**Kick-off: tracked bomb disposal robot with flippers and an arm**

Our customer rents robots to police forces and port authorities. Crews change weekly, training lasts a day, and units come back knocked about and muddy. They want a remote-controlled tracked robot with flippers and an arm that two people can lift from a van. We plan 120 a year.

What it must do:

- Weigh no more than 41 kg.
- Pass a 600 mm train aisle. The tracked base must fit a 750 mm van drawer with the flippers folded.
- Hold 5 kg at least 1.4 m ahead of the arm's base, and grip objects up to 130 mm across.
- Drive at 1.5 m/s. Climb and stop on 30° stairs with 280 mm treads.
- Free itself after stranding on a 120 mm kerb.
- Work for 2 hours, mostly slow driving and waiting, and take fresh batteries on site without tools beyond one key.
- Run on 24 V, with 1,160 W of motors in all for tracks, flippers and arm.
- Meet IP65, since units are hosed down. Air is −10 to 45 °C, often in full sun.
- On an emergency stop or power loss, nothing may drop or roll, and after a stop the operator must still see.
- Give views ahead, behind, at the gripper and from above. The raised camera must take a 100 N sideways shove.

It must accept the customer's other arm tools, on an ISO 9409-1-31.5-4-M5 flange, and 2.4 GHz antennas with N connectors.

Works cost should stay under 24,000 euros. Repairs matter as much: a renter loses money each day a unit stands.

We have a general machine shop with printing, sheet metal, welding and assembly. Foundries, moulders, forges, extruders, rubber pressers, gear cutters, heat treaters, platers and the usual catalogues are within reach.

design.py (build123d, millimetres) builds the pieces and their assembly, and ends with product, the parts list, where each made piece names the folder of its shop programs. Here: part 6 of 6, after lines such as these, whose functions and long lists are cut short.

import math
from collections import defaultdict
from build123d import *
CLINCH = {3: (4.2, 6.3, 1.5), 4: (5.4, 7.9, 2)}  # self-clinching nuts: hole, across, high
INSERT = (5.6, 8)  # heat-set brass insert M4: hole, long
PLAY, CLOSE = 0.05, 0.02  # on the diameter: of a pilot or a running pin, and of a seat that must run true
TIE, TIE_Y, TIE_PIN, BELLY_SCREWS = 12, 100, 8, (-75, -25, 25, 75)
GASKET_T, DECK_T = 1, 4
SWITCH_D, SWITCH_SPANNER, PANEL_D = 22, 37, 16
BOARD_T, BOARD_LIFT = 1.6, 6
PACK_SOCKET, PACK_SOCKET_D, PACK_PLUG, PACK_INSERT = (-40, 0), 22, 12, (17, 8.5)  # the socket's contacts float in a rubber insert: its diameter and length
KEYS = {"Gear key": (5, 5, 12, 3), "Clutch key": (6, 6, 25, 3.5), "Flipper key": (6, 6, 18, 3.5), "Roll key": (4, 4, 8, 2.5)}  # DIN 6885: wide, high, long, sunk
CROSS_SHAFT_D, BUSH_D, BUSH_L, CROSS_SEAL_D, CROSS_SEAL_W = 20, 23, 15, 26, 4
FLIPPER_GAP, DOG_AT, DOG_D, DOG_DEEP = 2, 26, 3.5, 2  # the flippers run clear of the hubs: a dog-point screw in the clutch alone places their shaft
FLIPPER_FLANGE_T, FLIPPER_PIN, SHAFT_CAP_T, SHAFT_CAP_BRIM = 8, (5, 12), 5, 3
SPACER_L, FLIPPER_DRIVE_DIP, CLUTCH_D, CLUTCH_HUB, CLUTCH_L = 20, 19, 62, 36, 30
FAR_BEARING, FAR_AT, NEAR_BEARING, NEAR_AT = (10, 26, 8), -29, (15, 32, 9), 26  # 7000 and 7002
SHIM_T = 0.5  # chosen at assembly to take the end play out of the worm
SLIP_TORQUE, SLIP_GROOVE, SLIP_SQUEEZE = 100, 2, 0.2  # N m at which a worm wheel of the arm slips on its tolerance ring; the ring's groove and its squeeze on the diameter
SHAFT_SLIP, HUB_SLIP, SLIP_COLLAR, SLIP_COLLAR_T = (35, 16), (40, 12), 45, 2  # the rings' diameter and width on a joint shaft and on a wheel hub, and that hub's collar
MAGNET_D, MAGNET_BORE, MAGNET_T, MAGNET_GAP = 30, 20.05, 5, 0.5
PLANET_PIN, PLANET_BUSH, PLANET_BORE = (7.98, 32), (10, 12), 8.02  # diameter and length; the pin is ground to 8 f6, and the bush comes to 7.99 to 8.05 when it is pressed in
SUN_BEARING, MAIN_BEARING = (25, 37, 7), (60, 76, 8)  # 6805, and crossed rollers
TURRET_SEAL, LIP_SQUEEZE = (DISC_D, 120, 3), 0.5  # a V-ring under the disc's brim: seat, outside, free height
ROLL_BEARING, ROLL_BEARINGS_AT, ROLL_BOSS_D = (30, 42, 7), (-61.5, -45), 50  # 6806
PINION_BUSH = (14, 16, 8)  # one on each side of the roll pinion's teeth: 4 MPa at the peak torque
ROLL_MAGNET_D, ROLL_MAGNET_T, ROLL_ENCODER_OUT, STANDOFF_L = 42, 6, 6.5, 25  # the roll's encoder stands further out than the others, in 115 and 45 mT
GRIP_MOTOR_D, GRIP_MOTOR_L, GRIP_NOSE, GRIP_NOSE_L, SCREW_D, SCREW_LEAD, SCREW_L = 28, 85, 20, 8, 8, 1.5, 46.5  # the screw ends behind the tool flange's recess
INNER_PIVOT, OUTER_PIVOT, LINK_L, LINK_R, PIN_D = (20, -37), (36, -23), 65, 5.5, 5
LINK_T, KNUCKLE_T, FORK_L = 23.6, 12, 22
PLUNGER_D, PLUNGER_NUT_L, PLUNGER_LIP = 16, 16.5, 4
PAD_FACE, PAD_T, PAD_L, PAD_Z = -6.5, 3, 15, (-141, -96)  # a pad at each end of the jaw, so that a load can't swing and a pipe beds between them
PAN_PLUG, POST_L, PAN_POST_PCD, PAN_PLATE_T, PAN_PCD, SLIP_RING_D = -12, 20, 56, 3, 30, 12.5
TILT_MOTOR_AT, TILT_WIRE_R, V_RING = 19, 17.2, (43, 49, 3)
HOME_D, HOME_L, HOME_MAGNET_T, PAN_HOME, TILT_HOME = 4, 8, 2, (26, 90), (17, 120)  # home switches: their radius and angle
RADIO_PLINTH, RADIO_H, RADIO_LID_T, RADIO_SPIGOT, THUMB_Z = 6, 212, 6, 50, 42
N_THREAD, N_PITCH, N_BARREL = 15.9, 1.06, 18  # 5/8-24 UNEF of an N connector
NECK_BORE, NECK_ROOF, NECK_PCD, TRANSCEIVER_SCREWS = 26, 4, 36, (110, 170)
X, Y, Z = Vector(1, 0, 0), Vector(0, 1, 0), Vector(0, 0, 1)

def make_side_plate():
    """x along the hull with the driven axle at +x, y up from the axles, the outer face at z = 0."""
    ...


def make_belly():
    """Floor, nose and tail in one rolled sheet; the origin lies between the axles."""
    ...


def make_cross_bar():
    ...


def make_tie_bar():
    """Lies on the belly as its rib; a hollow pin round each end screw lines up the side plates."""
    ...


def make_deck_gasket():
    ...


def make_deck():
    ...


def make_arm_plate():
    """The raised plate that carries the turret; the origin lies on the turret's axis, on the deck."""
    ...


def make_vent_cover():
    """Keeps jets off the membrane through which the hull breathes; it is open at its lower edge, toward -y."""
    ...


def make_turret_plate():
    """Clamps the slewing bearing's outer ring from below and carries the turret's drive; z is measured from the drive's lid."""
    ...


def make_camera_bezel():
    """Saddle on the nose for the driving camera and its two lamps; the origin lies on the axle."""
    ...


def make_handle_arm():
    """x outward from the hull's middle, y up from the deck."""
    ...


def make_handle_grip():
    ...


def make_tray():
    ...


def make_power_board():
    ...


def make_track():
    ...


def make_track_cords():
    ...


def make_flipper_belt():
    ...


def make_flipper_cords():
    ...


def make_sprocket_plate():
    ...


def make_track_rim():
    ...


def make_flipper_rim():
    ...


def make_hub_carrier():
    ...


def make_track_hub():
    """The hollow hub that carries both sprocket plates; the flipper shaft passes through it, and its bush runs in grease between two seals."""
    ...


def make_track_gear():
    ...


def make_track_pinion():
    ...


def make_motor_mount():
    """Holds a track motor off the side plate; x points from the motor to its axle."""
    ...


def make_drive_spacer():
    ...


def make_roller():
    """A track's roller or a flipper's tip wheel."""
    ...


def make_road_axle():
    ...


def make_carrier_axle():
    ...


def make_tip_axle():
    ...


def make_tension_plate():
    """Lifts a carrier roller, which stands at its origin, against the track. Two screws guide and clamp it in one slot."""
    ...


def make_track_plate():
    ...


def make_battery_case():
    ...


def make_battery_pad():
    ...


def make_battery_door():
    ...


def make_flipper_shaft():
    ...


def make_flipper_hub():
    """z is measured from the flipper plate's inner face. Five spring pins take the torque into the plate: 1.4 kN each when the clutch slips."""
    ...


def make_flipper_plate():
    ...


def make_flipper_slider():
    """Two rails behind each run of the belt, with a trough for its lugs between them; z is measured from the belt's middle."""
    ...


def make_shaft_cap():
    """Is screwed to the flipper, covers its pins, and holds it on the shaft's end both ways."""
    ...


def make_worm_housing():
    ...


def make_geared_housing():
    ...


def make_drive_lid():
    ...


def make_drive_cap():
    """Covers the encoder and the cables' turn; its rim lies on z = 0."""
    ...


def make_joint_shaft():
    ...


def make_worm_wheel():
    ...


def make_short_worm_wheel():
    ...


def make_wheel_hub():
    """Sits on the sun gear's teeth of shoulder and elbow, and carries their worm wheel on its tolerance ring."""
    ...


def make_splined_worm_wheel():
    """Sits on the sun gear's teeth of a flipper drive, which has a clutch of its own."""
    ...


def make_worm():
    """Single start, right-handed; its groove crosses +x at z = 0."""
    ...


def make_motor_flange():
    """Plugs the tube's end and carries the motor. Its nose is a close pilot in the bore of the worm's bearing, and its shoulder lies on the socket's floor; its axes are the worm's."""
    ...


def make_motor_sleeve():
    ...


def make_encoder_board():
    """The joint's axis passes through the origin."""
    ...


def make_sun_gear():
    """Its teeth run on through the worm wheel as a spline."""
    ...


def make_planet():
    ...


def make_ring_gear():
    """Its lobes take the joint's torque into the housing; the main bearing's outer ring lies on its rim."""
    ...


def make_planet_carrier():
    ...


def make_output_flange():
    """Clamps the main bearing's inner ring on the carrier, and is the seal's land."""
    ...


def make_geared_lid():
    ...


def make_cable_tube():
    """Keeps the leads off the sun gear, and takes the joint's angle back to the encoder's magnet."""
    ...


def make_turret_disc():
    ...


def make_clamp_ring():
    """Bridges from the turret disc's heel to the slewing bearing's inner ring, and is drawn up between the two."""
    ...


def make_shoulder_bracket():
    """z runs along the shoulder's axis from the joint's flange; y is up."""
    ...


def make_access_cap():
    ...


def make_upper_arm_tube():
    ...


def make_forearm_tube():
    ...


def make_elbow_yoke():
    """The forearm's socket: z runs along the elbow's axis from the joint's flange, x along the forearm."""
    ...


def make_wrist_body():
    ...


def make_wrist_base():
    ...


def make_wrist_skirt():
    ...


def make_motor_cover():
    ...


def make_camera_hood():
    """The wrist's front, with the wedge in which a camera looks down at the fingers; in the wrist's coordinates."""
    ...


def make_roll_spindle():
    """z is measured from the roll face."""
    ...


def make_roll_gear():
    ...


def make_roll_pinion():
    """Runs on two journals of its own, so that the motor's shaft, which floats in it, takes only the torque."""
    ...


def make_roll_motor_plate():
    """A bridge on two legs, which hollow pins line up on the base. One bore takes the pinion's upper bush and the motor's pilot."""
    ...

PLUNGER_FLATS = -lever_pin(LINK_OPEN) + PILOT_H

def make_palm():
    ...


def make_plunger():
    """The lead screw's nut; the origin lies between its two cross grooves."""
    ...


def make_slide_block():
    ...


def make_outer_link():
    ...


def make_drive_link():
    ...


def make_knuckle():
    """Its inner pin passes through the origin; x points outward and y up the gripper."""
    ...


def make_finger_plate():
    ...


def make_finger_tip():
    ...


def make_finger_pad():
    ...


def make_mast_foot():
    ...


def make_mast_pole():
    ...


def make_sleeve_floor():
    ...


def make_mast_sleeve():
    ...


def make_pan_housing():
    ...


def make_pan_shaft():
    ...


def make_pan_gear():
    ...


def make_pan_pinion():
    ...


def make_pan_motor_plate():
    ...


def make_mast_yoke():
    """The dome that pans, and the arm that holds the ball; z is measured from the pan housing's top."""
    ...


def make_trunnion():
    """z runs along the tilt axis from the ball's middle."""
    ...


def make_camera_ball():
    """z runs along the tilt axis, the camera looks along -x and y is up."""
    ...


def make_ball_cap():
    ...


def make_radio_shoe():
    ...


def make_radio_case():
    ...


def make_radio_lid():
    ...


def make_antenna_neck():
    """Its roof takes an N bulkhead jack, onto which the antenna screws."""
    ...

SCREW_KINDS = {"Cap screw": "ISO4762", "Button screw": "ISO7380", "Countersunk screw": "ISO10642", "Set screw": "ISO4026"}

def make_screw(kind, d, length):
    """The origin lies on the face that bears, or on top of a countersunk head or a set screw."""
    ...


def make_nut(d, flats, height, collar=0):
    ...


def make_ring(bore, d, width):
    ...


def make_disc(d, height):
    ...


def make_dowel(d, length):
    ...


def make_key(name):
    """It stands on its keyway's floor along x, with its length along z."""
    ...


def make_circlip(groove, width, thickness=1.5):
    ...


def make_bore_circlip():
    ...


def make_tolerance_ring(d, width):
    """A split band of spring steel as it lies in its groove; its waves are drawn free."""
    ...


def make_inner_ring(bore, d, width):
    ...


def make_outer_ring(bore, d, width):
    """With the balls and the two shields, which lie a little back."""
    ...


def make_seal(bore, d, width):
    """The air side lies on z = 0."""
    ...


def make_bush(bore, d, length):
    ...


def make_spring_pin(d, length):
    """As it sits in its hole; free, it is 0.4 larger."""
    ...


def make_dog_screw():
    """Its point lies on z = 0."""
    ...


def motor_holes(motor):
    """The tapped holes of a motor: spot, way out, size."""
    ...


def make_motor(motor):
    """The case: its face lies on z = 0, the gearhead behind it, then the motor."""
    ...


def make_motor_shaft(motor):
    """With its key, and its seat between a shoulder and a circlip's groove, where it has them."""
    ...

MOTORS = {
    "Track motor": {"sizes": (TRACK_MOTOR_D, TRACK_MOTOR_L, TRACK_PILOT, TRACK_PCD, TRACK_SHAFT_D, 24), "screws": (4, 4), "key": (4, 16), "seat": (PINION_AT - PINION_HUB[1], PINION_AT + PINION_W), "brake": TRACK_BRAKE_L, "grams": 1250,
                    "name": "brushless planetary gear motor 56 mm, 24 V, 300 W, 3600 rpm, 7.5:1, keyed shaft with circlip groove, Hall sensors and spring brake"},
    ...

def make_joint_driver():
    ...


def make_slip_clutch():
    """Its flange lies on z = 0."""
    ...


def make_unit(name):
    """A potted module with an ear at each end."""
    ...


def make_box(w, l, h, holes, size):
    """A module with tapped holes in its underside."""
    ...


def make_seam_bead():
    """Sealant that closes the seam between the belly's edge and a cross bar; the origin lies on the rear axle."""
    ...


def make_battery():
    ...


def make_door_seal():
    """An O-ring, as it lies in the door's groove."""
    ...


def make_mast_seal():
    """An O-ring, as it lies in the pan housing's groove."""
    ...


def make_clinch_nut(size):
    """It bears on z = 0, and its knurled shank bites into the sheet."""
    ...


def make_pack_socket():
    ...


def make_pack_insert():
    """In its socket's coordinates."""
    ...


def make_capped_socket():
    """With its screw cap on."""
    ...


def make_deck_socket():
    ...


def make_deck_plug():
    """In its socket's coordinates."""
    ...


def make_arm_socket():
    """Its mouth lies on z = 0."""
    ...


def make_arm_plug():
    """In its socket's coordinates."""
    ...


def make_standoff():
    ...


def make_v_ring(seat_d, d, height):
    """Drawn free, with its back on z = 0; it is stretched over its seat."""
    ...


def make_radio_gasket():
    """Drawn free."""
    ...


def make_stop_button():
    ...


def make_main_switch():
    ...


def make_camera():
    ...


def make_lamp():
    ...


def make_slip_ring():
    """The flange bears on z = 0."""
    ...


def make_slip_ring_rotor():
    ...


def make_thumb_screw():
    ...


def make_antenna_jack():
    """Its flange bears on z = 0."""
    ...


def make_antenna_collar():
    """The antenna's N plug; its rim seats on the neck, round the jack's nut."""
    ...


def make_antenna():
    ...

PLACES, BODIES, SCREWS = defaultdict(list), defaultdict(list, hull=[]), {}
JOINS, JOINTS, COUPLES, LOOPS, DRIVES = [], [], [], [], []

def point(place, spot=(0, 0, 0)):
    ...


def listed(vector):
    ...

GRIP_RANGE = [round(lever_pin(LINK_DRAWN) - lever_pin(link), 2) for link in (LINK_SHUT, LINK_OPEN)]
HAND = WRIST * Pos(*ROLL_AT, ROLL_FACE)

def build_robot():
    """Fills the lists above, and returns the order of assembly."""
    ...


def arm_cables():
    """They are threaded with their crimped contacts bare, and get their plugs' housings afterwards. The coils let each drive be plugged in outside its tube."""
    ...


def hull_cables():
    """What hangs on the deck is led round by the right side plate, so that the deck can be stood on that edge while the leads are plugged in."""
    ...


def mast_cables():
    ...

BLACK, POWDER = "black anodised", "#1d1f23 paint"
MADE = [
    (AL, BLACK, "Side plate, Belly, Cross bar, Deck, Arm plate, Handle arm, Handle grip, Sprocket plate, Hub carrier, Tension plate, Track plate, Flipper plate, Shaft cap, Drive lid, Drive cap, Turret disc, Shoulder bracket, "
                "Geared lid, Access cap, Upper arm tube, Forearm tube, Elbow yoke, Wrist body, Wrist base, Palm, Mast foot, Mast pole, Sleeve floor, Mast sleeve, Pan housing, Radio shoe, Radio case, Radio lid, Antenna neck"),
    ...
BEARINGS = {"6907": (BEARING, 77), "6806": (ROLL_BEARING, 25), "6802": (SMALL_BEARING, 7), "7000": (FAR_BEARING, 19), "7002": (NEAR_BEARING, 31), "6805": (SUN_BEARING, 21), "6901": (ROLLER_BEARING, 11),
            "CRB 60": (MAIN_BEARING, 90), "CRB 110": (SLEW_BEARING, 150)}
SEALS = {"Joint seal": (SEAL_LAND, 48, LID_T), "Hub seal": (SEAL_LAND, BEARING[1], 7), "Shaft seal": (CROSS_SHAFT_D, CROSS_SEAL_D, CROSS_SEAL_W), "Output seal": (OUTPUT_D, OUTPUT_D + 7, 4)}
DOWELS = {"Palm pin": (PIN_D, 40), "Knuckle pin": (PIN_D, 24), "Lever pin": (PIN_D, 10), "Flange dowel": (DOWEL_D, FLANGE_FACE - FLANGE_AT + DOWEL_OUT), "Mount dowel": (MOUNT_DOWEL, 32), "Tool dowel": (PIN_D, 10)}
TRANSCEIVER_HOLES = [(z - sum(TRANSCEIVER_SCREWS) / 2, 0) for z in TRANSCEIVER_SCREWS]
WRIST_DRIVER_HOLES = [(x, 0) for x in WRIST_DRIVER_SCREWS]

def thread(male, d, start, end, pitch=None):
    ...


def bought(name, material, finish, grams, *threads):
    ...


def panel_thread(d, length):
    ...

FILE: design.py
def list_pieces():
    pieces = {name: {"folder": name.lower().replace(" ", "_"), "material": material, "finish": finish} for material, finish, names in MADE for name in names.split(", ")}
    pieces |= {name: {"bought": f"{SCREW_KINDS[kind]} M{d}x{length}", "finish": "blackened steel"} for name, (kind, d, length) in SCREWS.items()}
    pieces |= {name: bought(f"hardened and ground dowel pin {d} x {length}, DIN 6325", "bearing steel 100Cr6", "steel", round(d * d * length * 0.0062, 1)) for name, (d, length) in DOWELS.items()}
    pieces |= {name: bought("round-ended key {}x{}x{}, DIN 6885 form A".format(*size), "steel C45", "steel", round(math.prod(size[:3]) * 0.007, 1)) for name, size in KEYS.items()}
    pieces |= {name: bought("rotary shaft seal {} x {} x {}, type A, nbr".format(*size), "rubber", "black rubber", size[1] * size[2] / 25) for name, size in SEALS.items()}
    for size, (sizes, grams) in BEARINGS.items():
        name = "{} bearing {}, {} x {} x {}".format({"6": "sealed ball", "7": "40 degree angular contact ball", "C": "sealed slim crossed roller"}[size[0]], size, *sizes)
        pieces |= {f"Bearing {size} {part} ring": bought(name, "bearing steel 100Cr6", "steel", round(grams * share, 1)) for part, share in (("inner", 0.3), ("outer", 0.7))}
    for name, motor in MOTORS.items():
        holes = [thread(False, size, spot, spot - way * (2 * size + 1)) for spot, way, size in motor_holes(name)]
        nose = [thread(True, GRIP_NOSE, (0, 0, 0), (0, 0, GRIP_NOSE_L), 1)] if "nose" in motor else []
        screw = [thread(True, SCREW_D, (0, 0, GRIP_NOSE_L), (0, 0, GRIP_NOSE_L + SCREW_L), SCREW_LEAD)] if nose else []
        shaft = round(math.pi / 4 * motor["sizes"][4] ** 2 * (motor["sizes"][5] + 8) * 0.00785, 1)
        pieces[name] = bought(motor["name"], "steel", "dark grey paint", motor["grams"] - shaft, *holes, *nose)
        pieces[f"{name} shaft"] = bought(motor["name"], "steel", "steel", shaft, *screw)
    for d, thickness, groove, grams in ((35, 1.5, 33, 4), (30, 1.5, 28.6, 3.3), (12, 1, 11.5, 0.5)):
        pieces[f"Circlip {d}"] = bought(f"shaft circlip DIN 471 {d} x {thickness}, groove {groove} x {thickness + 0.1:g}", "spring steel", "blackened steel", grams) | {"flexible": True}
    for d, width in (SHAFT_SLIP, HUB_SLIP):
        pieces[f"Tolerance ring {d}"] = bought(f"tolerance ring {d} x {width}, waves outward, as a torque limiter of {SLIP_TORQUE} N m", "spring steel", "steel", round(d * width * 0.012, 1)) | {"flexible": True}
    for d, (hole, _, height) in CLINCH.items():
        pieces[f"Clinch nut M{d}"] = bought(f"self-clinching nut M{d} for a {hole} hole, knurled, stainless", "stainless steel 303", "steel", {3: 0.35, 4: 0.7}[d], thread(False, d, (0, 0, -height), (0, 0, 1.4)))
    for d in (PANEL_D, SWITCH_D):
        pieces[f"Panel nut M{d}"] = bought(f"thin panel nut M{d}x1, brass", "brass", "nickel", 3, thread(False, d, (0, 0, 0), (0, 0, 2.5), 1))
    antenna, slip_ring = "glass fibre rod antenna 2.4 GHz, 8 dBi, with a sealed N plug in its base", "capsule slip ring 12.5 mm, 12 ways, 2 A"
    pack_socket = "sealed blind-mate battery socket M22, floating 1 mm each way, 2 poles of 40 A and a thermistor pin"
    wheel = "throated worm wheel, module 1.5, 40 teeth, right hand, spun-cast bronze CuSn12Ni, "
    n_thread = lambda male, start, end: thread(male, N_THREAD, (0, 0, start), (0, 0, end), N_PITCH)
    pieces |= {
        "Lock nut": {"bought": "ISO10511 M4"},
        "Shaft bush": bought("wrapped bush 20 x 23 x 15, steel-backed bronze and PTFE", "steel", "steel", 11),
        "Pinion bush": bought("wrapped bush 14 x 16 x 8, steel-backed bronze and PTFE", "steel", "bronze", 2.8),
        "Threaded insert": bought("knurled heat-set insert M4 x 8 for a 5.6 hole, brass", "brass", "brass", 0.9, thread(False, 4, (0, 0, 0), (0, 0, INSERT[1]))),
        "Flipper pin": bought("heavy slotted spring pin 5 x 12, ISO 8752", "spring steel", "blackened steel", 1.1),
        "Dog screw": bought("set screw with dog point M5 x 10, ISO 4028", "steel", "blackened steel", 1, thread(True, 5, (0, 0, 2.5), (0, 0, 10))),
        "Large cable bush": bought("cable bush 16 x 12 x 6, nylon", "PA6", "black plastic", 0.4),
        "Small cable bush": bought("cable bush 8 x 6 x 4, nylon", "PA6", "black plastic", 0.1),
        "Shim": bought("shim ring DIN 988, 22 x 32 x 0.5", "steel", "steel", 1.6),
        "Bore circlip": bought("bore circlip DIN 472 32 x 1.2, groove 33.7 x 1.3", "spring steel", "blackened steel", 2.2) | {"flexible": True},
        "Worm wheel": bought(wheel + "bore 35", "phosphor bronze", "bronze", 218),
        "Short worm wheel": bought(wheel + "bore 40", "phosphor bronze", "bronze", 179),
        "Wheel washer": bought("shim ring DIN 988, 32 x 45 x 2", "steel", "steel", 12.3),
        "Splined worm wheel": bought(wheel + "bore with an involute spline 29 x 1", "phosphor bronze", "bronze", 222),
        "Thrust washer": bought("hardened shim ring DIN 988, 60 x 75 x 0.5", "spring steel", "steel", 6.2),
        "Planet pin": bought("hardened and ground bearing pin 8 f6 x 32", "bearing steel 100Cr6", "steel", 12.6),
        "Planet bush": bought("wrapped bush 8 x 10 x 12, steel-backed bronze and PTFE", "steel", "bronze", 2.4),
        "Tie pin": bought("light slotted spring pin 8 x 8, ISO 13337", "spring steel", "blackened steel", 1),
        "Track cords": bought("endless woven aramid cord sleeve 1481 x 78 x 0.8, dipped for rubber", "fabric", "black rubber", 87),
        "Flipper cords": bought("endless woven aramid cord sleeve 758 x 48 x 0.8, dipped for rubber", "fabric", "black rubber", 27),
        "Door seal": bought("O-ring 180 x 2.5, EPDM", "rubber", "black rubber", 3.3),
        "V-ring": bought("V-ring axial seal for a seat of 43, 49 x 3, NBR", "rubber", "black rubber", 0.8),
        "Turret seal": bought("V-ring axial seal for a seat of 114, 120 x 3, NBR", "rubber", "black rubber", 2.2),
        "Mast seal": bought("O-ring 68 x 2, EPDM", "rubber", "black rubber", 0.8),
        "Radio gasket": bought("self-adhesive sponge strip 2.2 x 2, closed-cell EPDM", "foam", "black rubber", 0.3),
        "Vent membrane": bought("self-adhesive vent membrane 9 mm on a polyester backing, IP67", "PET", "white plastic", 0.1),
        "Standoff": bought("hexagonal standoff M2.5 x 25, male and female", "aluminium", "aluminium", 1.4, thread(True, 2.5, (0, 0, 0), (0, 0, -6)), thread(False, 2.5, (0, 0, STANDOFF_L), (0, 0, STANDOFF_L - 7))),
        "Roll magnet": bought("ring magnet 42 x 30 x 6, neodymium, magnetised across", "neodymium", "nickel", 30),
        "Home magnet": bought("disc magnet 4 x 2, neodymium", "neodymium", "nickel", 0.2),
        "Home switch": bought("potted Hall sensor 4 x 8, 12 V 5 mA, open collector", "PA6", "black plastic", 0.3),
        "Deck socket": bought("sealed panel socket M12, 17 poles, keyed, body M16x1", "brass", "nickel", 14, panel_thread(PANEL_D, 10), thread(True, 12, (0, 0, 3.5), (0, 0, 11), 1)),
        "Deck plug": bought("sealed cable plug M12, 17 poles, keyed", "PA6", "black plastic", 12, thread(False, 12, (0, 0, 3.5), (0, 0, 11), 1)),
        "Arm socket": bought("keyed socket 15 mm with screw lock, 2 poles of 20 A, 1 of 3 A and 6 for data", "PA6", "black plastic", 4, thread(False, 10, (0, 0, -5), (0, 0, 0), 0.75)),
        "Arm plug": bought("keyed plug 12 mm with screw lock, 2 poles of 20 A, 1 of 3 A and 6 for data", "PA6", "black plastic", 3, thread(True, 10, (0, 0, 0), (0, 0, -4), 0.75)),
        "Antenna jack": bought("sealed N bulkhead jack with a 400 mm coaxial lead and SMA plug", "brass", "nickel", 32, n_thread(True, 0, N_BARREL)),
        "Jack nut": bought("thin nut 5/8-24 of an N bulkhead jack", "brass", "nickel", 3, n_thread(False, 0, 2.5)),
        "Seam bead": bought("bead of polyurethane seam sealant, 4 mm", "TPU", "black rubber", 2),
        "Post": bought("aluminium round spacer M4 x 20, plain, outside 8", "aluminium", "aluminium", 2),
        "Board spacer": bought("aluminium round spacer M3 x 6, plain, outside 6", "aluminium", "aluminium", 0.3),
        "Finger spacer": bought("aluminium round spacer M4 x 12, threaded, outside 8", "aluminium", BLACK, 1.2, thread(False, 4, (0, 0, 0), (0, 0, KNUCKLE_T))),
        "Thumb screw": bought("knurled thumb screw M5 x 10, with collar, head 20 x 11.5", "stainless steel 303", "blackened steel", 15, thread(True, 5, (0, 0, 0), (0, 0, -10))),
        "Encoder magnet": bought("ring magnet 30 x 20 x 5, neodymium, magnetised across", "neodymium", "nickel", 14.7),
        "Slip clutch": bought("friction torque limiter 62 mm, set to 150 N m, bore 20 with two keyways and a set screw's thread", "steel", "blackened steel", 420,
                              thread(False, 5, (0, CROSS_SHAFT_D / 2, DOG_AT), (0, CLUTCH_HUB / 2, DOG_AT))),
        "Joint driver": bought("brushless servo driver 36 mm, 24 V, 10 A, CAN, with separate logic supply, SPI encoder input and brake output", "aluminium", "dark grey paint", 30),
        "Wrist driver": bought("two-channel motor driver 24 V, 2 x 3 A, CAN, with brake output and separate logic supply that feeds its 12 V camera output", "aluminium", "dark grey paint", 22, *[thread(False, 3, spot, (*spot, 6)) for spot in WRIST_DRIVER_HOLES]),
        "Track driver": bought("two-channel brushless driver 24 V, 2 x 30 A, CAN, with brake outputs", "aluminium", "dark grey paint", 320),
        "Controller": bought("robot controller 24 V 10 W, with CAN, Ethernet, four video inputs, inertial sensor and two stepper outputs", "aluminium", "dark grey paint", 170),
        "Contactor": bought("sealed contactor 24 V coil 3 W, 100 A", "PBT", "black plastic", 120),
        "Pack combiner": bought("ideal diode combiner 24 V for two packs and a charging input, 2 x 40 A, with self-resetting 70 A breaker and braking shunt", "aluminium", "dark grey paint", 95),
        "Transceiver": bought("sealed data and video radio 2.4 GHz, 24 V 8 W, Ethernet, SMA socket", "aluminium", "aluminium", 190, *[thread(False, 4, spot, (*spot, 8)) for spot in TRANSCEIVER_HOLES]),
        "Battery": bought("sealed lithium-ion pack 24 V 7.8 Ah in a hard shell, with protection board, 40 A fuse and thermistor", "ABS", "black plastic", 1450),
        "Pack socket": bought(pack_socket, "PBT", "black plastic", 17, panel_thread(PACK_SOCKET_D, 14)),
        "Pack socket insert": bought(pack_socket, "rubber", "black rubber", 1),
        "Tether socket": bought("sealed panel socket M16 with cap, 8 poles, for the tether's Ethernet", "brass", "black plastic", 30, panel_thread(PANEL_D, 18)),
        "Charge socket": bought("sealed panel socket M16 with cap, 2 poles of 5 A and 2 for the interlock", "brass", "black plastic", 30, panel_thread(PANEL_D, 18)),
        "Stop button": bought("emergency stop button M16, 30 mm head, twist release, 2 NC", "PA6", "#7a1512 plastic", 18, panel_thread(PANEL_D, 12)),
        "Main switch": bought("sealed battery switch M22, 32 V 100 A, with knob", "PA6", "black plastic", 60, panel_thread(SWITCH_D, 14)),
        "Camera": bought("sealed colour camera 20 mm, 12 V 1 W", "aluminium", "blackened steel", 18),
        "Lamp": bought("sealed LED lamp 12 mm, 12 V 1 W", "aluminium", "dark grey plastic", 5),
        "Slip ring": bought(slip_ring, "ABS", "black plastic", 6),
        "Slip ring rotor": bought(slip_ring, "ABS", "black plastic", 2),
        "Antenna collar": bought(antenna, "aluminium", "aluminium", 75, n_thread(False, 3.5, N_BARREL - NECK_ROOF + 0.5)),
        "Antenna": bought(antenna, "glass fibre", "white plastic", 210),
    }
    pieces["Tip wheel"]["folder"] = "roller"
    pieces["Plunger"]["threads"] = [thread(False, SCREW_D, (0, 0, PLUNGER_FLATS + PLUNGER_NUT_L - 14), (0, 0, PLUNGER_FLATS + PLUNGER_NUT_L), SCREW_LEAD)]
    return pieces


def placed(name, part):
    return [place * part for place in PLACES[name]]


if __name__ == "__main__":
    order = build_robot()
    assembly = Compound(children=[
        *placed("Side plate", make_side_plate()),  # Side plate
        *placed("Hub carrier", make_hub_carrier()),  # Hub carrier
        *placed("Track hub", make_track_hub()),  # Track hub
        *placed("Sprocket plate", make_sprocket_plate()),  # Sprocket plate
        *placed("Track rim", make_track_rim()),  # Track rim
        *placed("Flipper rim", make_flipper_rim()),  # Flipper rim
        *placed("Track gear", make_track_gear()),  # Track gear
        *placed("Motor mount", make_motor_mount()),  # Motor mount
        *placed("Track pinion", make_track_pinion()),  # Track pinion
        *placed("Encoder board", make_encoder_board()),  # Encoder board
        *placed("Drive spacer", make_drive_spacer()),  # Drive spacer
        *placed("Worm housing", make_worm_housing()),  # Worm housing
        *placed("Worm", make_worm()),  # Worm
        *placed("Motor flange", make_motor_flange()),  # Motor flange
        *placed("Joint shaft", make_joint_shaft()),  # Joint shaft
        *placed("Drive lid", make_drive_lid()),  # Drive lid
        *placed("Geared housing", make_geared_housing()),  # Geared housing
        *placed("Sun gear", make_sun_gear()),  # Sun gear
        *placed("Wheel hub", make_wheel_hub()),  # Wheel hub
        *placed("Planet", make_planet()),  # Planet
        *placed("Ring gear", make_ring_gear()),  # Ring gear
        *placed("Planet carrier", make_planet_carrier()),  # Planet carrier
        *placed("Output flange", make_output_flange()),  # Output flange
        *placed("Geared lid", make_geared_lid()),  # Geared lid
        *placed("Cable tube", make_cable_tube()),  # Cable tube
        *placed("Motor sleeve", make_motor_sleeve()),  # Motor sleeve
        *placed("Flipper shaft", make_flipper_shaft()),  # Flipper shaft
        *placed("Belly", make_belly()),  # Belly
        *placed("Camera bezel", make_camera_bezel()),  # Camera bezel
        *placed("Tie bar", make_tie_bar()),  # Tie bar
        *placed("Road axle", make_road_axle()),  # Road axle
        *placed("Roller", make_roller()),  # Roller
        *placed("Tension plate", make_tension_plate()),  # Tension plate
        *placed("Carrier axle", make_carrier_axle()),  # Carrier axle
        *placed("Track", make_track()),  # Track
        *placed("Battery case", make_battery_case()),  # Battery case
        *placed("Track plate", make_track_plate()),  # Track plate
        *placed("Battery door", make_battery_door()),  # Battery door
        *placed("Battery pad", make_battery_pad()),  # Battery pad
        *placed("Flipper plate", make_flipper_plate()),  # Flipper plate
        *placed("Flipper hub", make_flipper_hub()),  # Flipper hub
        *placed("Flipper slider", make_flipper_slider()),  # Flipper slider
        *placed("Tip axle", make_tip_axle()),  # Tip axle
        *placed("Tip wheel", make_roller()),  # Tip wheel
        *placed("Shaft cap", make_shaft_cap()),  # Shaft cap
        *placed("Flipper belt", make_flipper_belt()),  # Flipper belt
        *placed("Tray", make_tray()),  # Tray
        *placed("Power board", make_power_board()),  # Power board
        *placed("Cross bar", make_cross_bar()),  # Cross bar
        *placed("Deck gasket", make_deck_gasket()),  # Deck gasket
        *placed("Deck", make_deck()),  # Deck
        *placed("Arm plate", make_arm_plate()),  # Arm plate
        *placed("Vent cover", make_vent_cover()),  # Vent cover
        *placed("Turret plate", make_turret_plate()),  # Turret plate
        *placed("Clamp ring", make_clamp_ring()),  # Clamp ring
        *placed("Handle arm", make_handle_arm()),  # Handle arm
        *placed("Handle grip", make_handle_grip()),  # Handle grip
        *placed("Turret disc", make_turret_disc()),  # Turret disc
        *placed("Shoulder bracket", make_shoulder_bracket()),  # Shoulder bracket
        *placed("Drive cap", make_drive_cap()),  # Drive cap
        *placed("Upper arm tube", make_upper_arm_tube()),  # Upper arm tube
        *placed("Access cap", make_access_cap()),  # Access cap
        *placed("Elbow yoke", make_elbow_yoke()),  # Elbow yoke
        *placed("Forearm tube", make_forearm_tube()),  # Forearm tube
        *placed("Wrist body", make_wrist_body()),  # Wrist body
        *placed("Wrist base", make_wrist_base()),  # Wrist base
        *placed("Roll spindle", make_roll_spindle()),  # Roll spindle
        *placed("Roll gear", make_roll_gear()),  # Roll gear
        *placed("Roll motor plate", make_roll_motor_plate()),  # Roll motor plate
        *placed("Roll pinion", make_roll_pinion()),  # Roll pinion
        *placed("Wrist skirt", make_wrist_skirt()),  # Wrist skirt
        *placed("Camera hood", make_camera_hood()),  # Camera hood
        *placed("Motor cover", make_motor_cover()),  # Motor cover
        *placed("Palm", make_palm()),  # Palm
        *placed("Plunger", make_plunger()),  # Plunger
        *placed("Slide block", make_slide_block()),  # Slide block
        *placed("Finger plate", make_finger_plate()),  # Finger plate
        *placed("Knuckle", make_knuckle()),  # Knuckle
        *placed("Finger tip", make_finger_tip()),  # Finger tip
        *placed("Finger pad", make_finger_pad()),  # Finger pad
        *placed("Drive link", make_drive_link()),  # Drive link
        *placed("Outer link", make_outer_link()),  # Outer link
        *placed("Mast foot", make_mast_foot()),  # Mast foot
        *placed("Mast pole", make_mast_pole()),  # Mast pole
        *placed("Sleeve floor", make_sleeve_floor()),  # Sleeve floor
        *placed("Mast sleeve", make_mast_sleeve()),  # Mast sleeve
        *placed("Pan housing", make_pan_housing()),  # Pan housing
        *placed("Pan shaft", make_pan_shaft()),  # Pan shaft
        *placed("Pan gear", make_pan_gear()),  # Pan gear
        *placed("Pan motor plate", make_pan_motor_plate()),  # Pan motor plate
        *placed("Pan pinion", make_pan_pinion()),  # Pan pinion
        *placed("Mast yoke", make_mast_yoke()),  # Mast yoke
        *placed("Camera ball", make_camera_ball()),  # Camera ball
        *placed("Trunnion", make_trunnion()),  # Trunnion
        *placed("Ball cap", make_ball_cap()),  # Ball cap
        *placed("Radio shoe", make_radio_shoe()),  # Radio shoe
        *placed("Radio case", make_radio_case()),  # Radio case
        *placed("Radio lid", make_radio_lid()),  # Radio lid
        *placed("Antenna neck", make_antenna_neck()),  # Antenna neck
        *placed("Bearing 6907 inner ring", make_inner_ring(*BEARINGS["6907"][0])),  # Bearing 6907 inner ring
        *placed("Bearing 6907 outer ring", make_outer_ring(*BEARINGS["6907"][0])),  # Bearing 6907 outer ring
        *placed("Hub seal", make_seal(*SEALS["Hub seal"])),  # Hub seal
        *placed("Shaft bush", make_bush(CROSS_SHAFT_D + PLAY, BUSH_D, BUSH_L)),  # Shaft bush
        *placed("Shaft seal", make_seal(*SEALS["Shaft seal"])),  # Shaft seal
        *placed("Circlip 35", make_circlip(33, 3.9)),  # Circlip 35
        *placed("Gear key", make_key("Gear key")),  # Gear key
        *placed("Track motor", make_motor("Track motor")),  # Track motor
        *placed("Track motor shaft", make_motor_shaft("Track motor")),  # Track motor shaft
        *placed("Bearing 7000 inner ring", make_inner_ring(*BEARINGS["7000"][0])),  # Bearing 7000 inner ring
        *placed("Bearing 7000 outer ring", make_outer_ring(*BEARINGS["7000"][0])),  # Bearing 7000 outer ring
        *placed("Bearing 7002 inner ring", make_inner_ring(*BEARINGS["7002"][0])),  # Bearing 7002 inner ring
        *placed("Bearing 7002 outer ring", make_outer_ring(*BEARINGS["7002"][0])),  # Bearing 7002 outer ring

        *placed("Shim", make_ring(22, NEAR_BEARING[1] - 0.1, SHIM_T)),  # Shim
        *placed("Bore circlip", make_bore_circlip()),  # Bore circlip
        *placed("Flipper motor", make_motor("Flipper motor")),  # Flipper motor
        *placed("Flipper motor shaft", make_motor_shaft("Flipper motor")),  # Flipper motor shaft
        *placed("Joint driver", make_joint_driver()),  # Joint driver
        *placed("Joint seal", make_seal(*SEALS["Joint seal"])),  # Joint seal
        *placed("Slip clutch", make_slip_clutch()),  # Slip clutch
        *placed("Clutch key", make_key("Clutch key")),  # Clutch key
        *placed("Dog screw", make_dog_screw()),  # Dog screw
        *placed("Encoder magnet", make_ring(MAGNET_BORE, MAGNET_D, MAGNET_T)),  # Encoder magnet
        *placed("Pack socket", make_pack_socket()),  # Pack socket
        *placed("Pack socket insert", make_pack_insert()),  # Pack socket insert
        *placed("Panel nut M16", make_nut(PANEL_D, 19, 2.5)),  # Panel nut M16
        *placed("Lock nut", make_nut(4, 7, 3.2, 1.8)),  # Lock nut
        *placed("Camera", make_camera()),  # Camera
        *placed("Lamp", make_lamp()),  # Lamp
        *placed("Battery", make_battery()),  # Battery
        *placed("Flipper key", make_key("Flipper key")),  # Flipper key
        *placed("Flipper pin", make_spring_pin(*FLIPPER_PIN)),  # Flipper pin
        *placed("Board spacer", make_ring(3.2, 6, BOARD_LIFT)),  # Board spacer
        *placed("Track driver", make_unit("Track driver")),  # Track driver
        *placed("Controller", make_unit("Controller")),  # Controller
        *placed("Contactor", make_unit("Contactor")),  # Contactor
        *placed("Pack combiner", make_unit("Pack combiner")),  # Pack combiner
        *placed("Seam bead", make_seam_bead()),  # Seam bead
        *placed("Large cable bush", make_ring(12, PANEL_D - 0.1, RADIO_LID_T)),  # Large cable bush
        *placed("Small cable bush", make_ring(6, 7.9, DECK_T)),  # Small cable bush
        *placed("Light joint motor", make_motor("Light joint motor")),  # Light joint motor
        *placed("Light joint motor shaft", make_motor_shaft("Light joint motor")),  # Light joint motor shaft
        *placed("Flange dowel", make_dowel(*DOWELS["Flange dowel"])),  # Flange dowel
        *placed("Main switch", make_main_switch()),  # Main switch
        *placed("Panel nut M22", make_nut(SWITCH_D, 26, 2.5)),  # Panel nut M22
        *placed("Tether socket", make_capped_socket()),  # Tether socket
        *placed("Charge socket", make_capped_socket()),  # Charge socket
        *placed("Stop button", make_stop_button()),  # Stop button
        *placed("Shoulder motor", make_motor("Shoulder motor")),  # Shoulder motor
        *placed("Shoulder motor shaft", make_motor_shaft("Shoulder motor")),  # Shoulder motor shaft
        *placed("Elbow motor", make_motor("Elbow motor")),  # Elbow motor
        *placed("Elbow motor shaft", make_motor_shaft("Elbow motor")),  # Elbow motor shaft
        *placed("Wrist driver", make_box(42, 30, 10, WRIST_DRIVER_HOLES, 3)),  # Wrist driver
        *placed("Bearing 6806 inner ring", make_inner_ring(*BEARINGS["6806"][0])),  # Bearing 6806 inner ring
        *placed("Bearing 6806 outer ring", make_outer_ring(*BEARINGS["6806"][0])),  # Bearing 6806 outer ring
        *placed("Roll key", make_key("Roll key")),  # Roll key
        *placed("Circlip 30", make_circlip(28.6, 3.5)),  # Circlip 30
        *placed("Grip motor", make_motor("Grip motor")),  # Grip motor
        *placed("Grip motor shaft", make_motor_shaft("Grip motor")),  # Grip motor shaft
        *placed("Post", make_ring(4.3, 8, POST_L)),  # Post
        *placed("Roll motor", make_motor("Roll motor")),  # Roll motor
        *placed("Roll motor shaft", make_motor_shaft("Roll motor")),  # Roll motor shaft
        *placed("Pinion bush", make_bush(*PINION_BUSH)),  # Pinion bush
        *placed("Finger spacer", make_ring(4, 8, KNUCKLE_T)),  # Finger spacer
        *placed("Knuckle pin", make_dowel(*DOWELS["Knuckle pin"])),  # Knuckle pin
        *placed("Palm pin", make_dowel(*DOWELS["Palm pin"])),  # Palm pin
        *placed("Lever pin", make_dowel(*DOWELS["Lever pin"])),  # Lever pin
        *placed("Tool dowel", make_dowel(*DOWELS["Tool dowel"])),  # Tool dowel
        *placed("Bearing 6802 inner ring", make_inner_ring(*BEARINGS["6802"][0])),  # Bearing 6802 inner ring
        *placed("Bearing 6802 outer ring", make_outer_ring(*BEARINGS["6802"][0])),  # Bearing 6802 outer ring
        *placed("Stepper", make_motor("Stepper")),  # Stepper
        *placed("Stepper shaft", make_motor_shaft("Stepper")),  # Stepper shaft
        *placed("Slip ring", make_slip_ring()),  # Slip ring
        *placed("Slip ring rotor", make_slip_ring_rotor()),  # Slip ring rotor
        *placed("Transceiver", make_box(96, 70, 22, TRANSCEIVER_HOLES, 4)),  # Transceiver
        *placed("Thumb screw", make_thumb_screw()),  # Thumb screw
        *placed("Worm wheel", make_worm_wheel()),  # Worm wheel
        *placed("Short worm wheel", make_short_worm_wheel()),  # Short worm wheel
        *placed("Splined worm wheel", make_splined_worm_wheel()),  # Splined worm wheel
        *placed("Tolerance ring 35", make_tolerance_ring(*SHAFT_SLIP)),  # Tolerance ring 35
        *placed("Tolerance ring 40", make_tolerance_ring(*HUB_SLIP)),  # Tolerance ring 40
        *placed("Wheel washer", make_ring(32, SLIP_COLLAR, SLIP_COLLAR_T)),  # Wheel washer
        *placed("Track cords", make_track_cords()),  # Track cords
        *placed("Flipper cords", make_flipper_cords()),  # Flipper cords
        *placed("Clinch nut M3", make_clinch_nut(3)),  # Clinch nut M3
        *placed("Clinch nut M4", make_clinch_nut(4)),  # Clinch nut M4
        *placed("Threaded insert", make_bush(4, INSERT[0] + 0.1, INSERT[1])),  # Threaded insert
        *placed("Door seal", make_door_seal()),  # Door seal
        *placed("Mast seal", make_mast_seal()),  # Mast seal
        *placed("V-ring", make_v_ring(*V_RING)),  # V-ring
        *placed("Turret seal", make_v_ring(*TURRET_SEAL)),  # Turret seal
        *placed("Radio gasket", make_radio_gasket()),  # Radio gasket
        *placed("Standoff", make_standoff()),  # Standoff
        *placed("Deck socket", make_deck_socket()),  # Deck socket
        *placed("Deck plug", make_deck_plug()),  # Deck plug
        *placed("Arm socket", make_arm_socket()),  # Arm socket
        *placed("Arm plug", make_arm_plug()),  # Arm plug
        *placed("Antenna jack", make_antenna_jack()),  # Antenna jack
        *placed("Bearing 6805 inner ring", make_inner_ring(*BEARINGS["6805"][0])),  # Bearing 6805 inner ring
        *placed("Bearing 6805 outer ring", make_outer_ring(*BEARINGS["6805"][0])),  # Bearing 6805 outer ring
        *placed("Bearing 6901 inner ring", make_inner_ring(*BEARINGS["6901"][0])),  # Bearing 6901 inner ring
        *placed("Bearing 6901 outer ring", make_outer_ring(*BEARINGS["6901"][0])),  # Bearing 6901 outer ring
        *placed("Bearing CRB 60 inner ring", make_inner_ring(*BEARINGS["CRB 60"][0])),  # Bearing CRB 60 inner ring
        *placed("Bearing CRB 60 outer ring", make_outer_ring(*BEARINGS["CRB 60"][0])),  # Bearing CRB 60 outer ring
        *placed("Bearing CRB 110 inner ring", make_inner_ring(*BEARINGS["CRB 110"][0])),  # Bearing CRB 110 inner ring
        *placed("Bearing CRB 110 outer ring", make_outer_ring(*BEARINGS["CRB 110"][0])),  # Bearing CRB 110 outer ring
        *placed("Output seal", make_seal(*SEALS["Output seal"])),  # Output seal
        *placed("Mount dowel", make_dowel(*DOWELS["Mount dowel"])),  # Mount dowel
        *placed("Planet pin", make_dowel(*PLANET_PIN)),  # Planet pin
        *placed("Planet bush", make_ring(PLANET_BORE, *PLANET_BUSH)),  # Planet bush
        *placed("Thrust washer", make_ring(MAIN_BEARING[0], MAIN_BEARING[1] - 1, SHIM_T)),  # Thrust washer
        *placed("Tie pin", make_ring(6.5, TIE_PIN, TIE_PIN)),  # Tie pin
        *placed("Circlip 12", make_circlip(11.5, 2.1, 1)),  # Circlip 12
        *placed("Vent membrane", make_disc(9, 0.3)),  # Vent membrane
        *placed("Roll magnet", make_ring(ROLL_BEARING[0] + PLAY, ROLL_MAGNET_D, ROLL_MAGNET_T)),  # Roll magnet
        *placed("Home magnet", make_disc(HOME_D, HOME_MAGNET_T)),  # Home magnet
        *placed("Home switch", make_disc(HOME_D, HOME_L)),  # Home switch
        *placed("Jack nut", make_nut(N_THREAD, 19, 2.5)),  # Jack nut
        *placed("Antenna collar", make_antenna_collar()),  # Antenna collar
        *placed("Antenna", make_antenna()),  # Antenna
        *placed("Button screw M2.5x5", make_screw("Button screw", 2.5, 5)),  # Button screw M2.5x5
        *placed("Button screw M2.5x6", make_screw("Button screw", 2.5, 6)),  # Button screw M2.5x6
        *placed("Button screw M3x6", make_screw("Button screw", 3, 6)),  # Button screw M3x6
        *placed("Button screw M3x8", make_screw("Button screw", 3, 8)),  # Button screw M3x8
        *placed("Button screw M4x8", make_screw("Button screw", 4, 8)),  # Button screw M4x8
        *placed("Button screw M4x10", make_screw("Button screw", 4, 10)),  # Button screw M4x10
        *placed("Button screw M4x12", make_screw("Button screw", 4, 12)),  # Button screw M4x12
        *placed("Button screw M4x22", make_screw("Button screw", 4, 22)),  # Button screw M4x22
        *placed("Button screw M5x10", make_screw("Button screw", 5, 10)),  # Button screw M5x10
        *placed("Button screw M6x16", make_screw("Button screw", 6, 16)),  # Button screw M6x16
        *placed("Cap screw M2x6", make_screw("Cap screw", 2, 6)),  # Cap screw M2x6
        *placed("Cap screw M3x10", make_screw("Cap screw", 3, 10)),  # Cap screw M3x10
        *placed("Cap screw M3x12", make_screw("Cap screw", 3, 12)),  # Cap screw M3x12
        *placed("Cap screw M4x8", make_screw("Cap screw", 4, 8)),  # Cap screw M4x8
        *placed("Cap screw M4x10", make_screw("Cap screw", 4, 10)),  # Cap screw M4x10
        *placed("Cap screw M4x12", make_screw("Cap screw", 4, 12)),  # Cap screw M4x12
        *placed("Cap screw M4x14", make_screw("Cap screw", 4, 14)),  # Cap screw M4x14
        *placed("Cap screw M4x20", make_screw("Cap screw", 4, 20)),  # Cap screw M4x20
        *placed("Cap screw M4x30", make_screw("Cap screw", 4, 30)),  # Cap screw M4x30
        *placed("Cap screw M4x40", make_screw("Cap screw", 4, 40)),  # Cap screw M4x40
        *placed("Cap screw M5x10", make_screw("Cap screw", 5, 10)),  # Cap screw M5x10
        *placed("Cap screw M5x12", make_screw("Cap screw", 5, 12)),  # Cap screw M5x12
        *placed("Cap screw M5x14", make_screw("Cap screw", 5, 14)),  # Cap screw M5x14
        *placed("Cap screw M5x16", make_screw("Cap screw", 5, 16)),  # Cap screw M5x16
        *placed("Cap screw M5x20", make_screw("Cap screw", 5, 20)),  # Cap screw M5x20
        *placed("Cap screw M5x22", make_screw("Cap screw", 5, 22)),  # Cap screw M5x22
        *placed("Cap screw M5x30", make_screw("Cap screw", 5, 30)),  # Cap screw M5x30
        *placed("Cap screw M6x12", make_screw("Cap screw", 6, 12)),  # Cap screw M6x12
        *placed("Cap screw M6x20", make_screw("Cap screw", 6, 20)),  # Cap screw M6x20
        *placed("Countersunk screw M3x6", make_screw("Countersunk screw", 3, 6)),  # Countersunk screw M3x6
        *placed("Countersunk screw M3x8", make_screw("Countersunk screw", 3, 8)),  # Countersunk screw M3x8
        *placed("Countersunk screw M3x10", make_screw("Countersunk screw", 3, 10)),  # Countersunk screw M3x10
        *placed("Countersunk screw M4x10", make_screw("Countersunk screw", 4, 10)),  # Countersunk screw M4x10
        *placed("Countersunk screw M4x12", make_screw("Countersunk screw", 4, 12)),  # Countersunk screw M4x12
        *placed("Countersunk screw M4x14", make_screw("Countersunk screw", 4, 14)),  # Countersunk screw M4x14
        *placed("Countersunk screw M4x16", make_screw("Countersunk screw", 4, 16)),  # Countersunk screw M4x16
        *placed("Countersunk screw M4x20", make_screw("Countersunk screw", 4, 20)),  # Countersunk screw M4x20
        *placed("Countersunk screw M6x16", make_screw("Countersunk screw", 6, 16)),  # Countersunk screw M6x16
        *placed("Countersunk screw M8x30", make_screw("Countersunk screw", 8, 30)),  # Countersunk screw M8x30
        *placed("Set screw M3x3", make_screw("Set screw", 3, 3)),  # Set screw M3x3
        *placed("Set screw M3x4", make_screw("Set screw", 3, 4)),  # Set screw M3x4
        *placed("Set screw M3x16", make_screw("Set screw", 3, 16)),  # Set screw M3x16
    ])
    # Rails:
    #   24 V pack: two packs of 7.8 Ah, each with its protection board and 40 A fuse, on 6 mm2 wires to the combiner, whose ideal diodes keep them apart and an empty bay dead.
    #     Its 70 A breaker resets itself, its shunt burns what braking gives back, and it takes outside power from the charge socket (5 A), to charge and to move the flippers when the packs are flat.
    #     A plug in that socket closes an interlock loop to the controller, which then holds tracks and arm.
    #   24 V motor bus: 10 mm2 through the 100 A main switch and the contactor; 55 A steady and 85 A for a second. 30 A go to the track driver, and from its studs 25 A on 6 mm2 to the power board.
    #   24 V logic: from the contactor's input stud, 5 A; contactor's coil 3 W, controller 10 W, radio 8 W, the converter, and through a self-resetting 1.1 A fuse
    #     and a wire of 0.25 mm2 up the arm the logic of its four drivers, their encoders and the wrist camera (5 W).
    #   12 V, 2 A: converter on the power board, through the controller to three cameras (3 W), four lamps (4 W), two home switches and the steppers, which move one at a time
    #     and rest unpowered on their gearing (9.6 W): 1.4 A.
    #   The power board's five branches have self-resetting breakers, so nothing under the deck is changed in service.
    # Loads:
    #   Track motors, 300 W, 15 A, 30 A peak each, with brakes and Hall sensors: track driver, one cable each with 3 x 2.5 mm2 and seven signal cores.
    #   Flipper motors, 100 W, 7 A peak, and turret motor, 60 W, 6 A peak: a driver on each motor's back; 2 x 1 mm2 and CAN in one cable from the power board, 10 A breakers.
    #   Shoulder (120 W, 9 A peak, brake), elbow (80 W, 7 A, brake), wrist pitch (60 W, 6 A): a driver on each motor's back, chained on two
    #     wires of 1.5 mm2 (15 A breaker; the controller keeps the sum below it) and a data cable (CAN, video) through the arm's plug and the hollow shafts.
    #   Roll and grip motors, 20 W, 2 A each, with their encoders and the roll's spring brake, and the wrist camera: wrist driver, at the end of that chain. The gripper finds its zero on its open stop.
    #   Absolute output encoders: turret, shoulder, elbow, wrist pitch and wrist roll to their drivers; flippers to the controller.
    #   Mast, through its deck plug to the controller: pan stepper and home switch; tilt stepper, home switch and camera through the slip ring.
    #   Radio, through its deck plug, and tether socket: controller. Nose and tail cameras, with their lamps: controller.
    #   Stop button: in series with the contactor's coil and the watchdog's transistor. It drops the motor bus and so sets the brakes; all four cameras and the arm's encoders stay on.
    cables = hull_cables() + mast_cables() + arm_cables()
    product = {
        "name": "Tracked bomb disposal robot with four flippers and an arm",
        "yearly": 120,
        "pieces": list_pieces(),
        "bodies": dict(BODIES),
        "joins": JOINS,
        "tolerances": {"together": [["Planet carrier", "Output flange"]]},
        "joints": JOINTS,
        "couples": COUPLES,
        "loops": LOOPS,
        "stops": [{"joint": "grip", "at": GRIP_RANGE[0], "between": ["Finger pad-1", "Finger pad-3"]}, {"joint": "grip", "at": GRIP_RANGE[1], "between": ["Plunger-1", "Palm-1"]}],
        "drives": DRIVES,
        "tools": [{"on": "Palm-1", "at": listed(point(HAND, Z * (INNER_PIVOT[1] - LINK_L + sum(PAD_Z) / 2))), "payload_kg": 5}],  # at full reach ahead, on the front flippers; to the side the controller limits the reach with this load
        "cables": cables,
        "order": order,
        "show": [
            {"move": {"grip": 22, "turret": 0, "shoulder": 0, "elbow": 0, "wrist pitch": 0, "wrist roll": 0, "mast pan": 30, "mast tilt": -25}, "seconds": 0.8},
            {"move": {"shoulder": -11, "elbow": 8, "wrist pitch": -10}, "seconds": 1},
            {"move": {"grip": 2}, "seconds": 0.7},
            {"move": {"shoulder": 22, "elbow": -6, "wrist pitch": 20, "wrist roll": 90}, "seconds": 1.2},
            {"move": {"turret": 60, "mast pan": 70, "front flippers": -45, "rear flippers": 30}, "seconds": 1.4},
            {"move": {"left track": 360, "right track": -360}, "seconds": 1.2, "steady": True},
        ],
        "spec": {"grams": 41000, "volts": 24, "watts": 1160, "ip": 65, "run_hours": 2},
    }
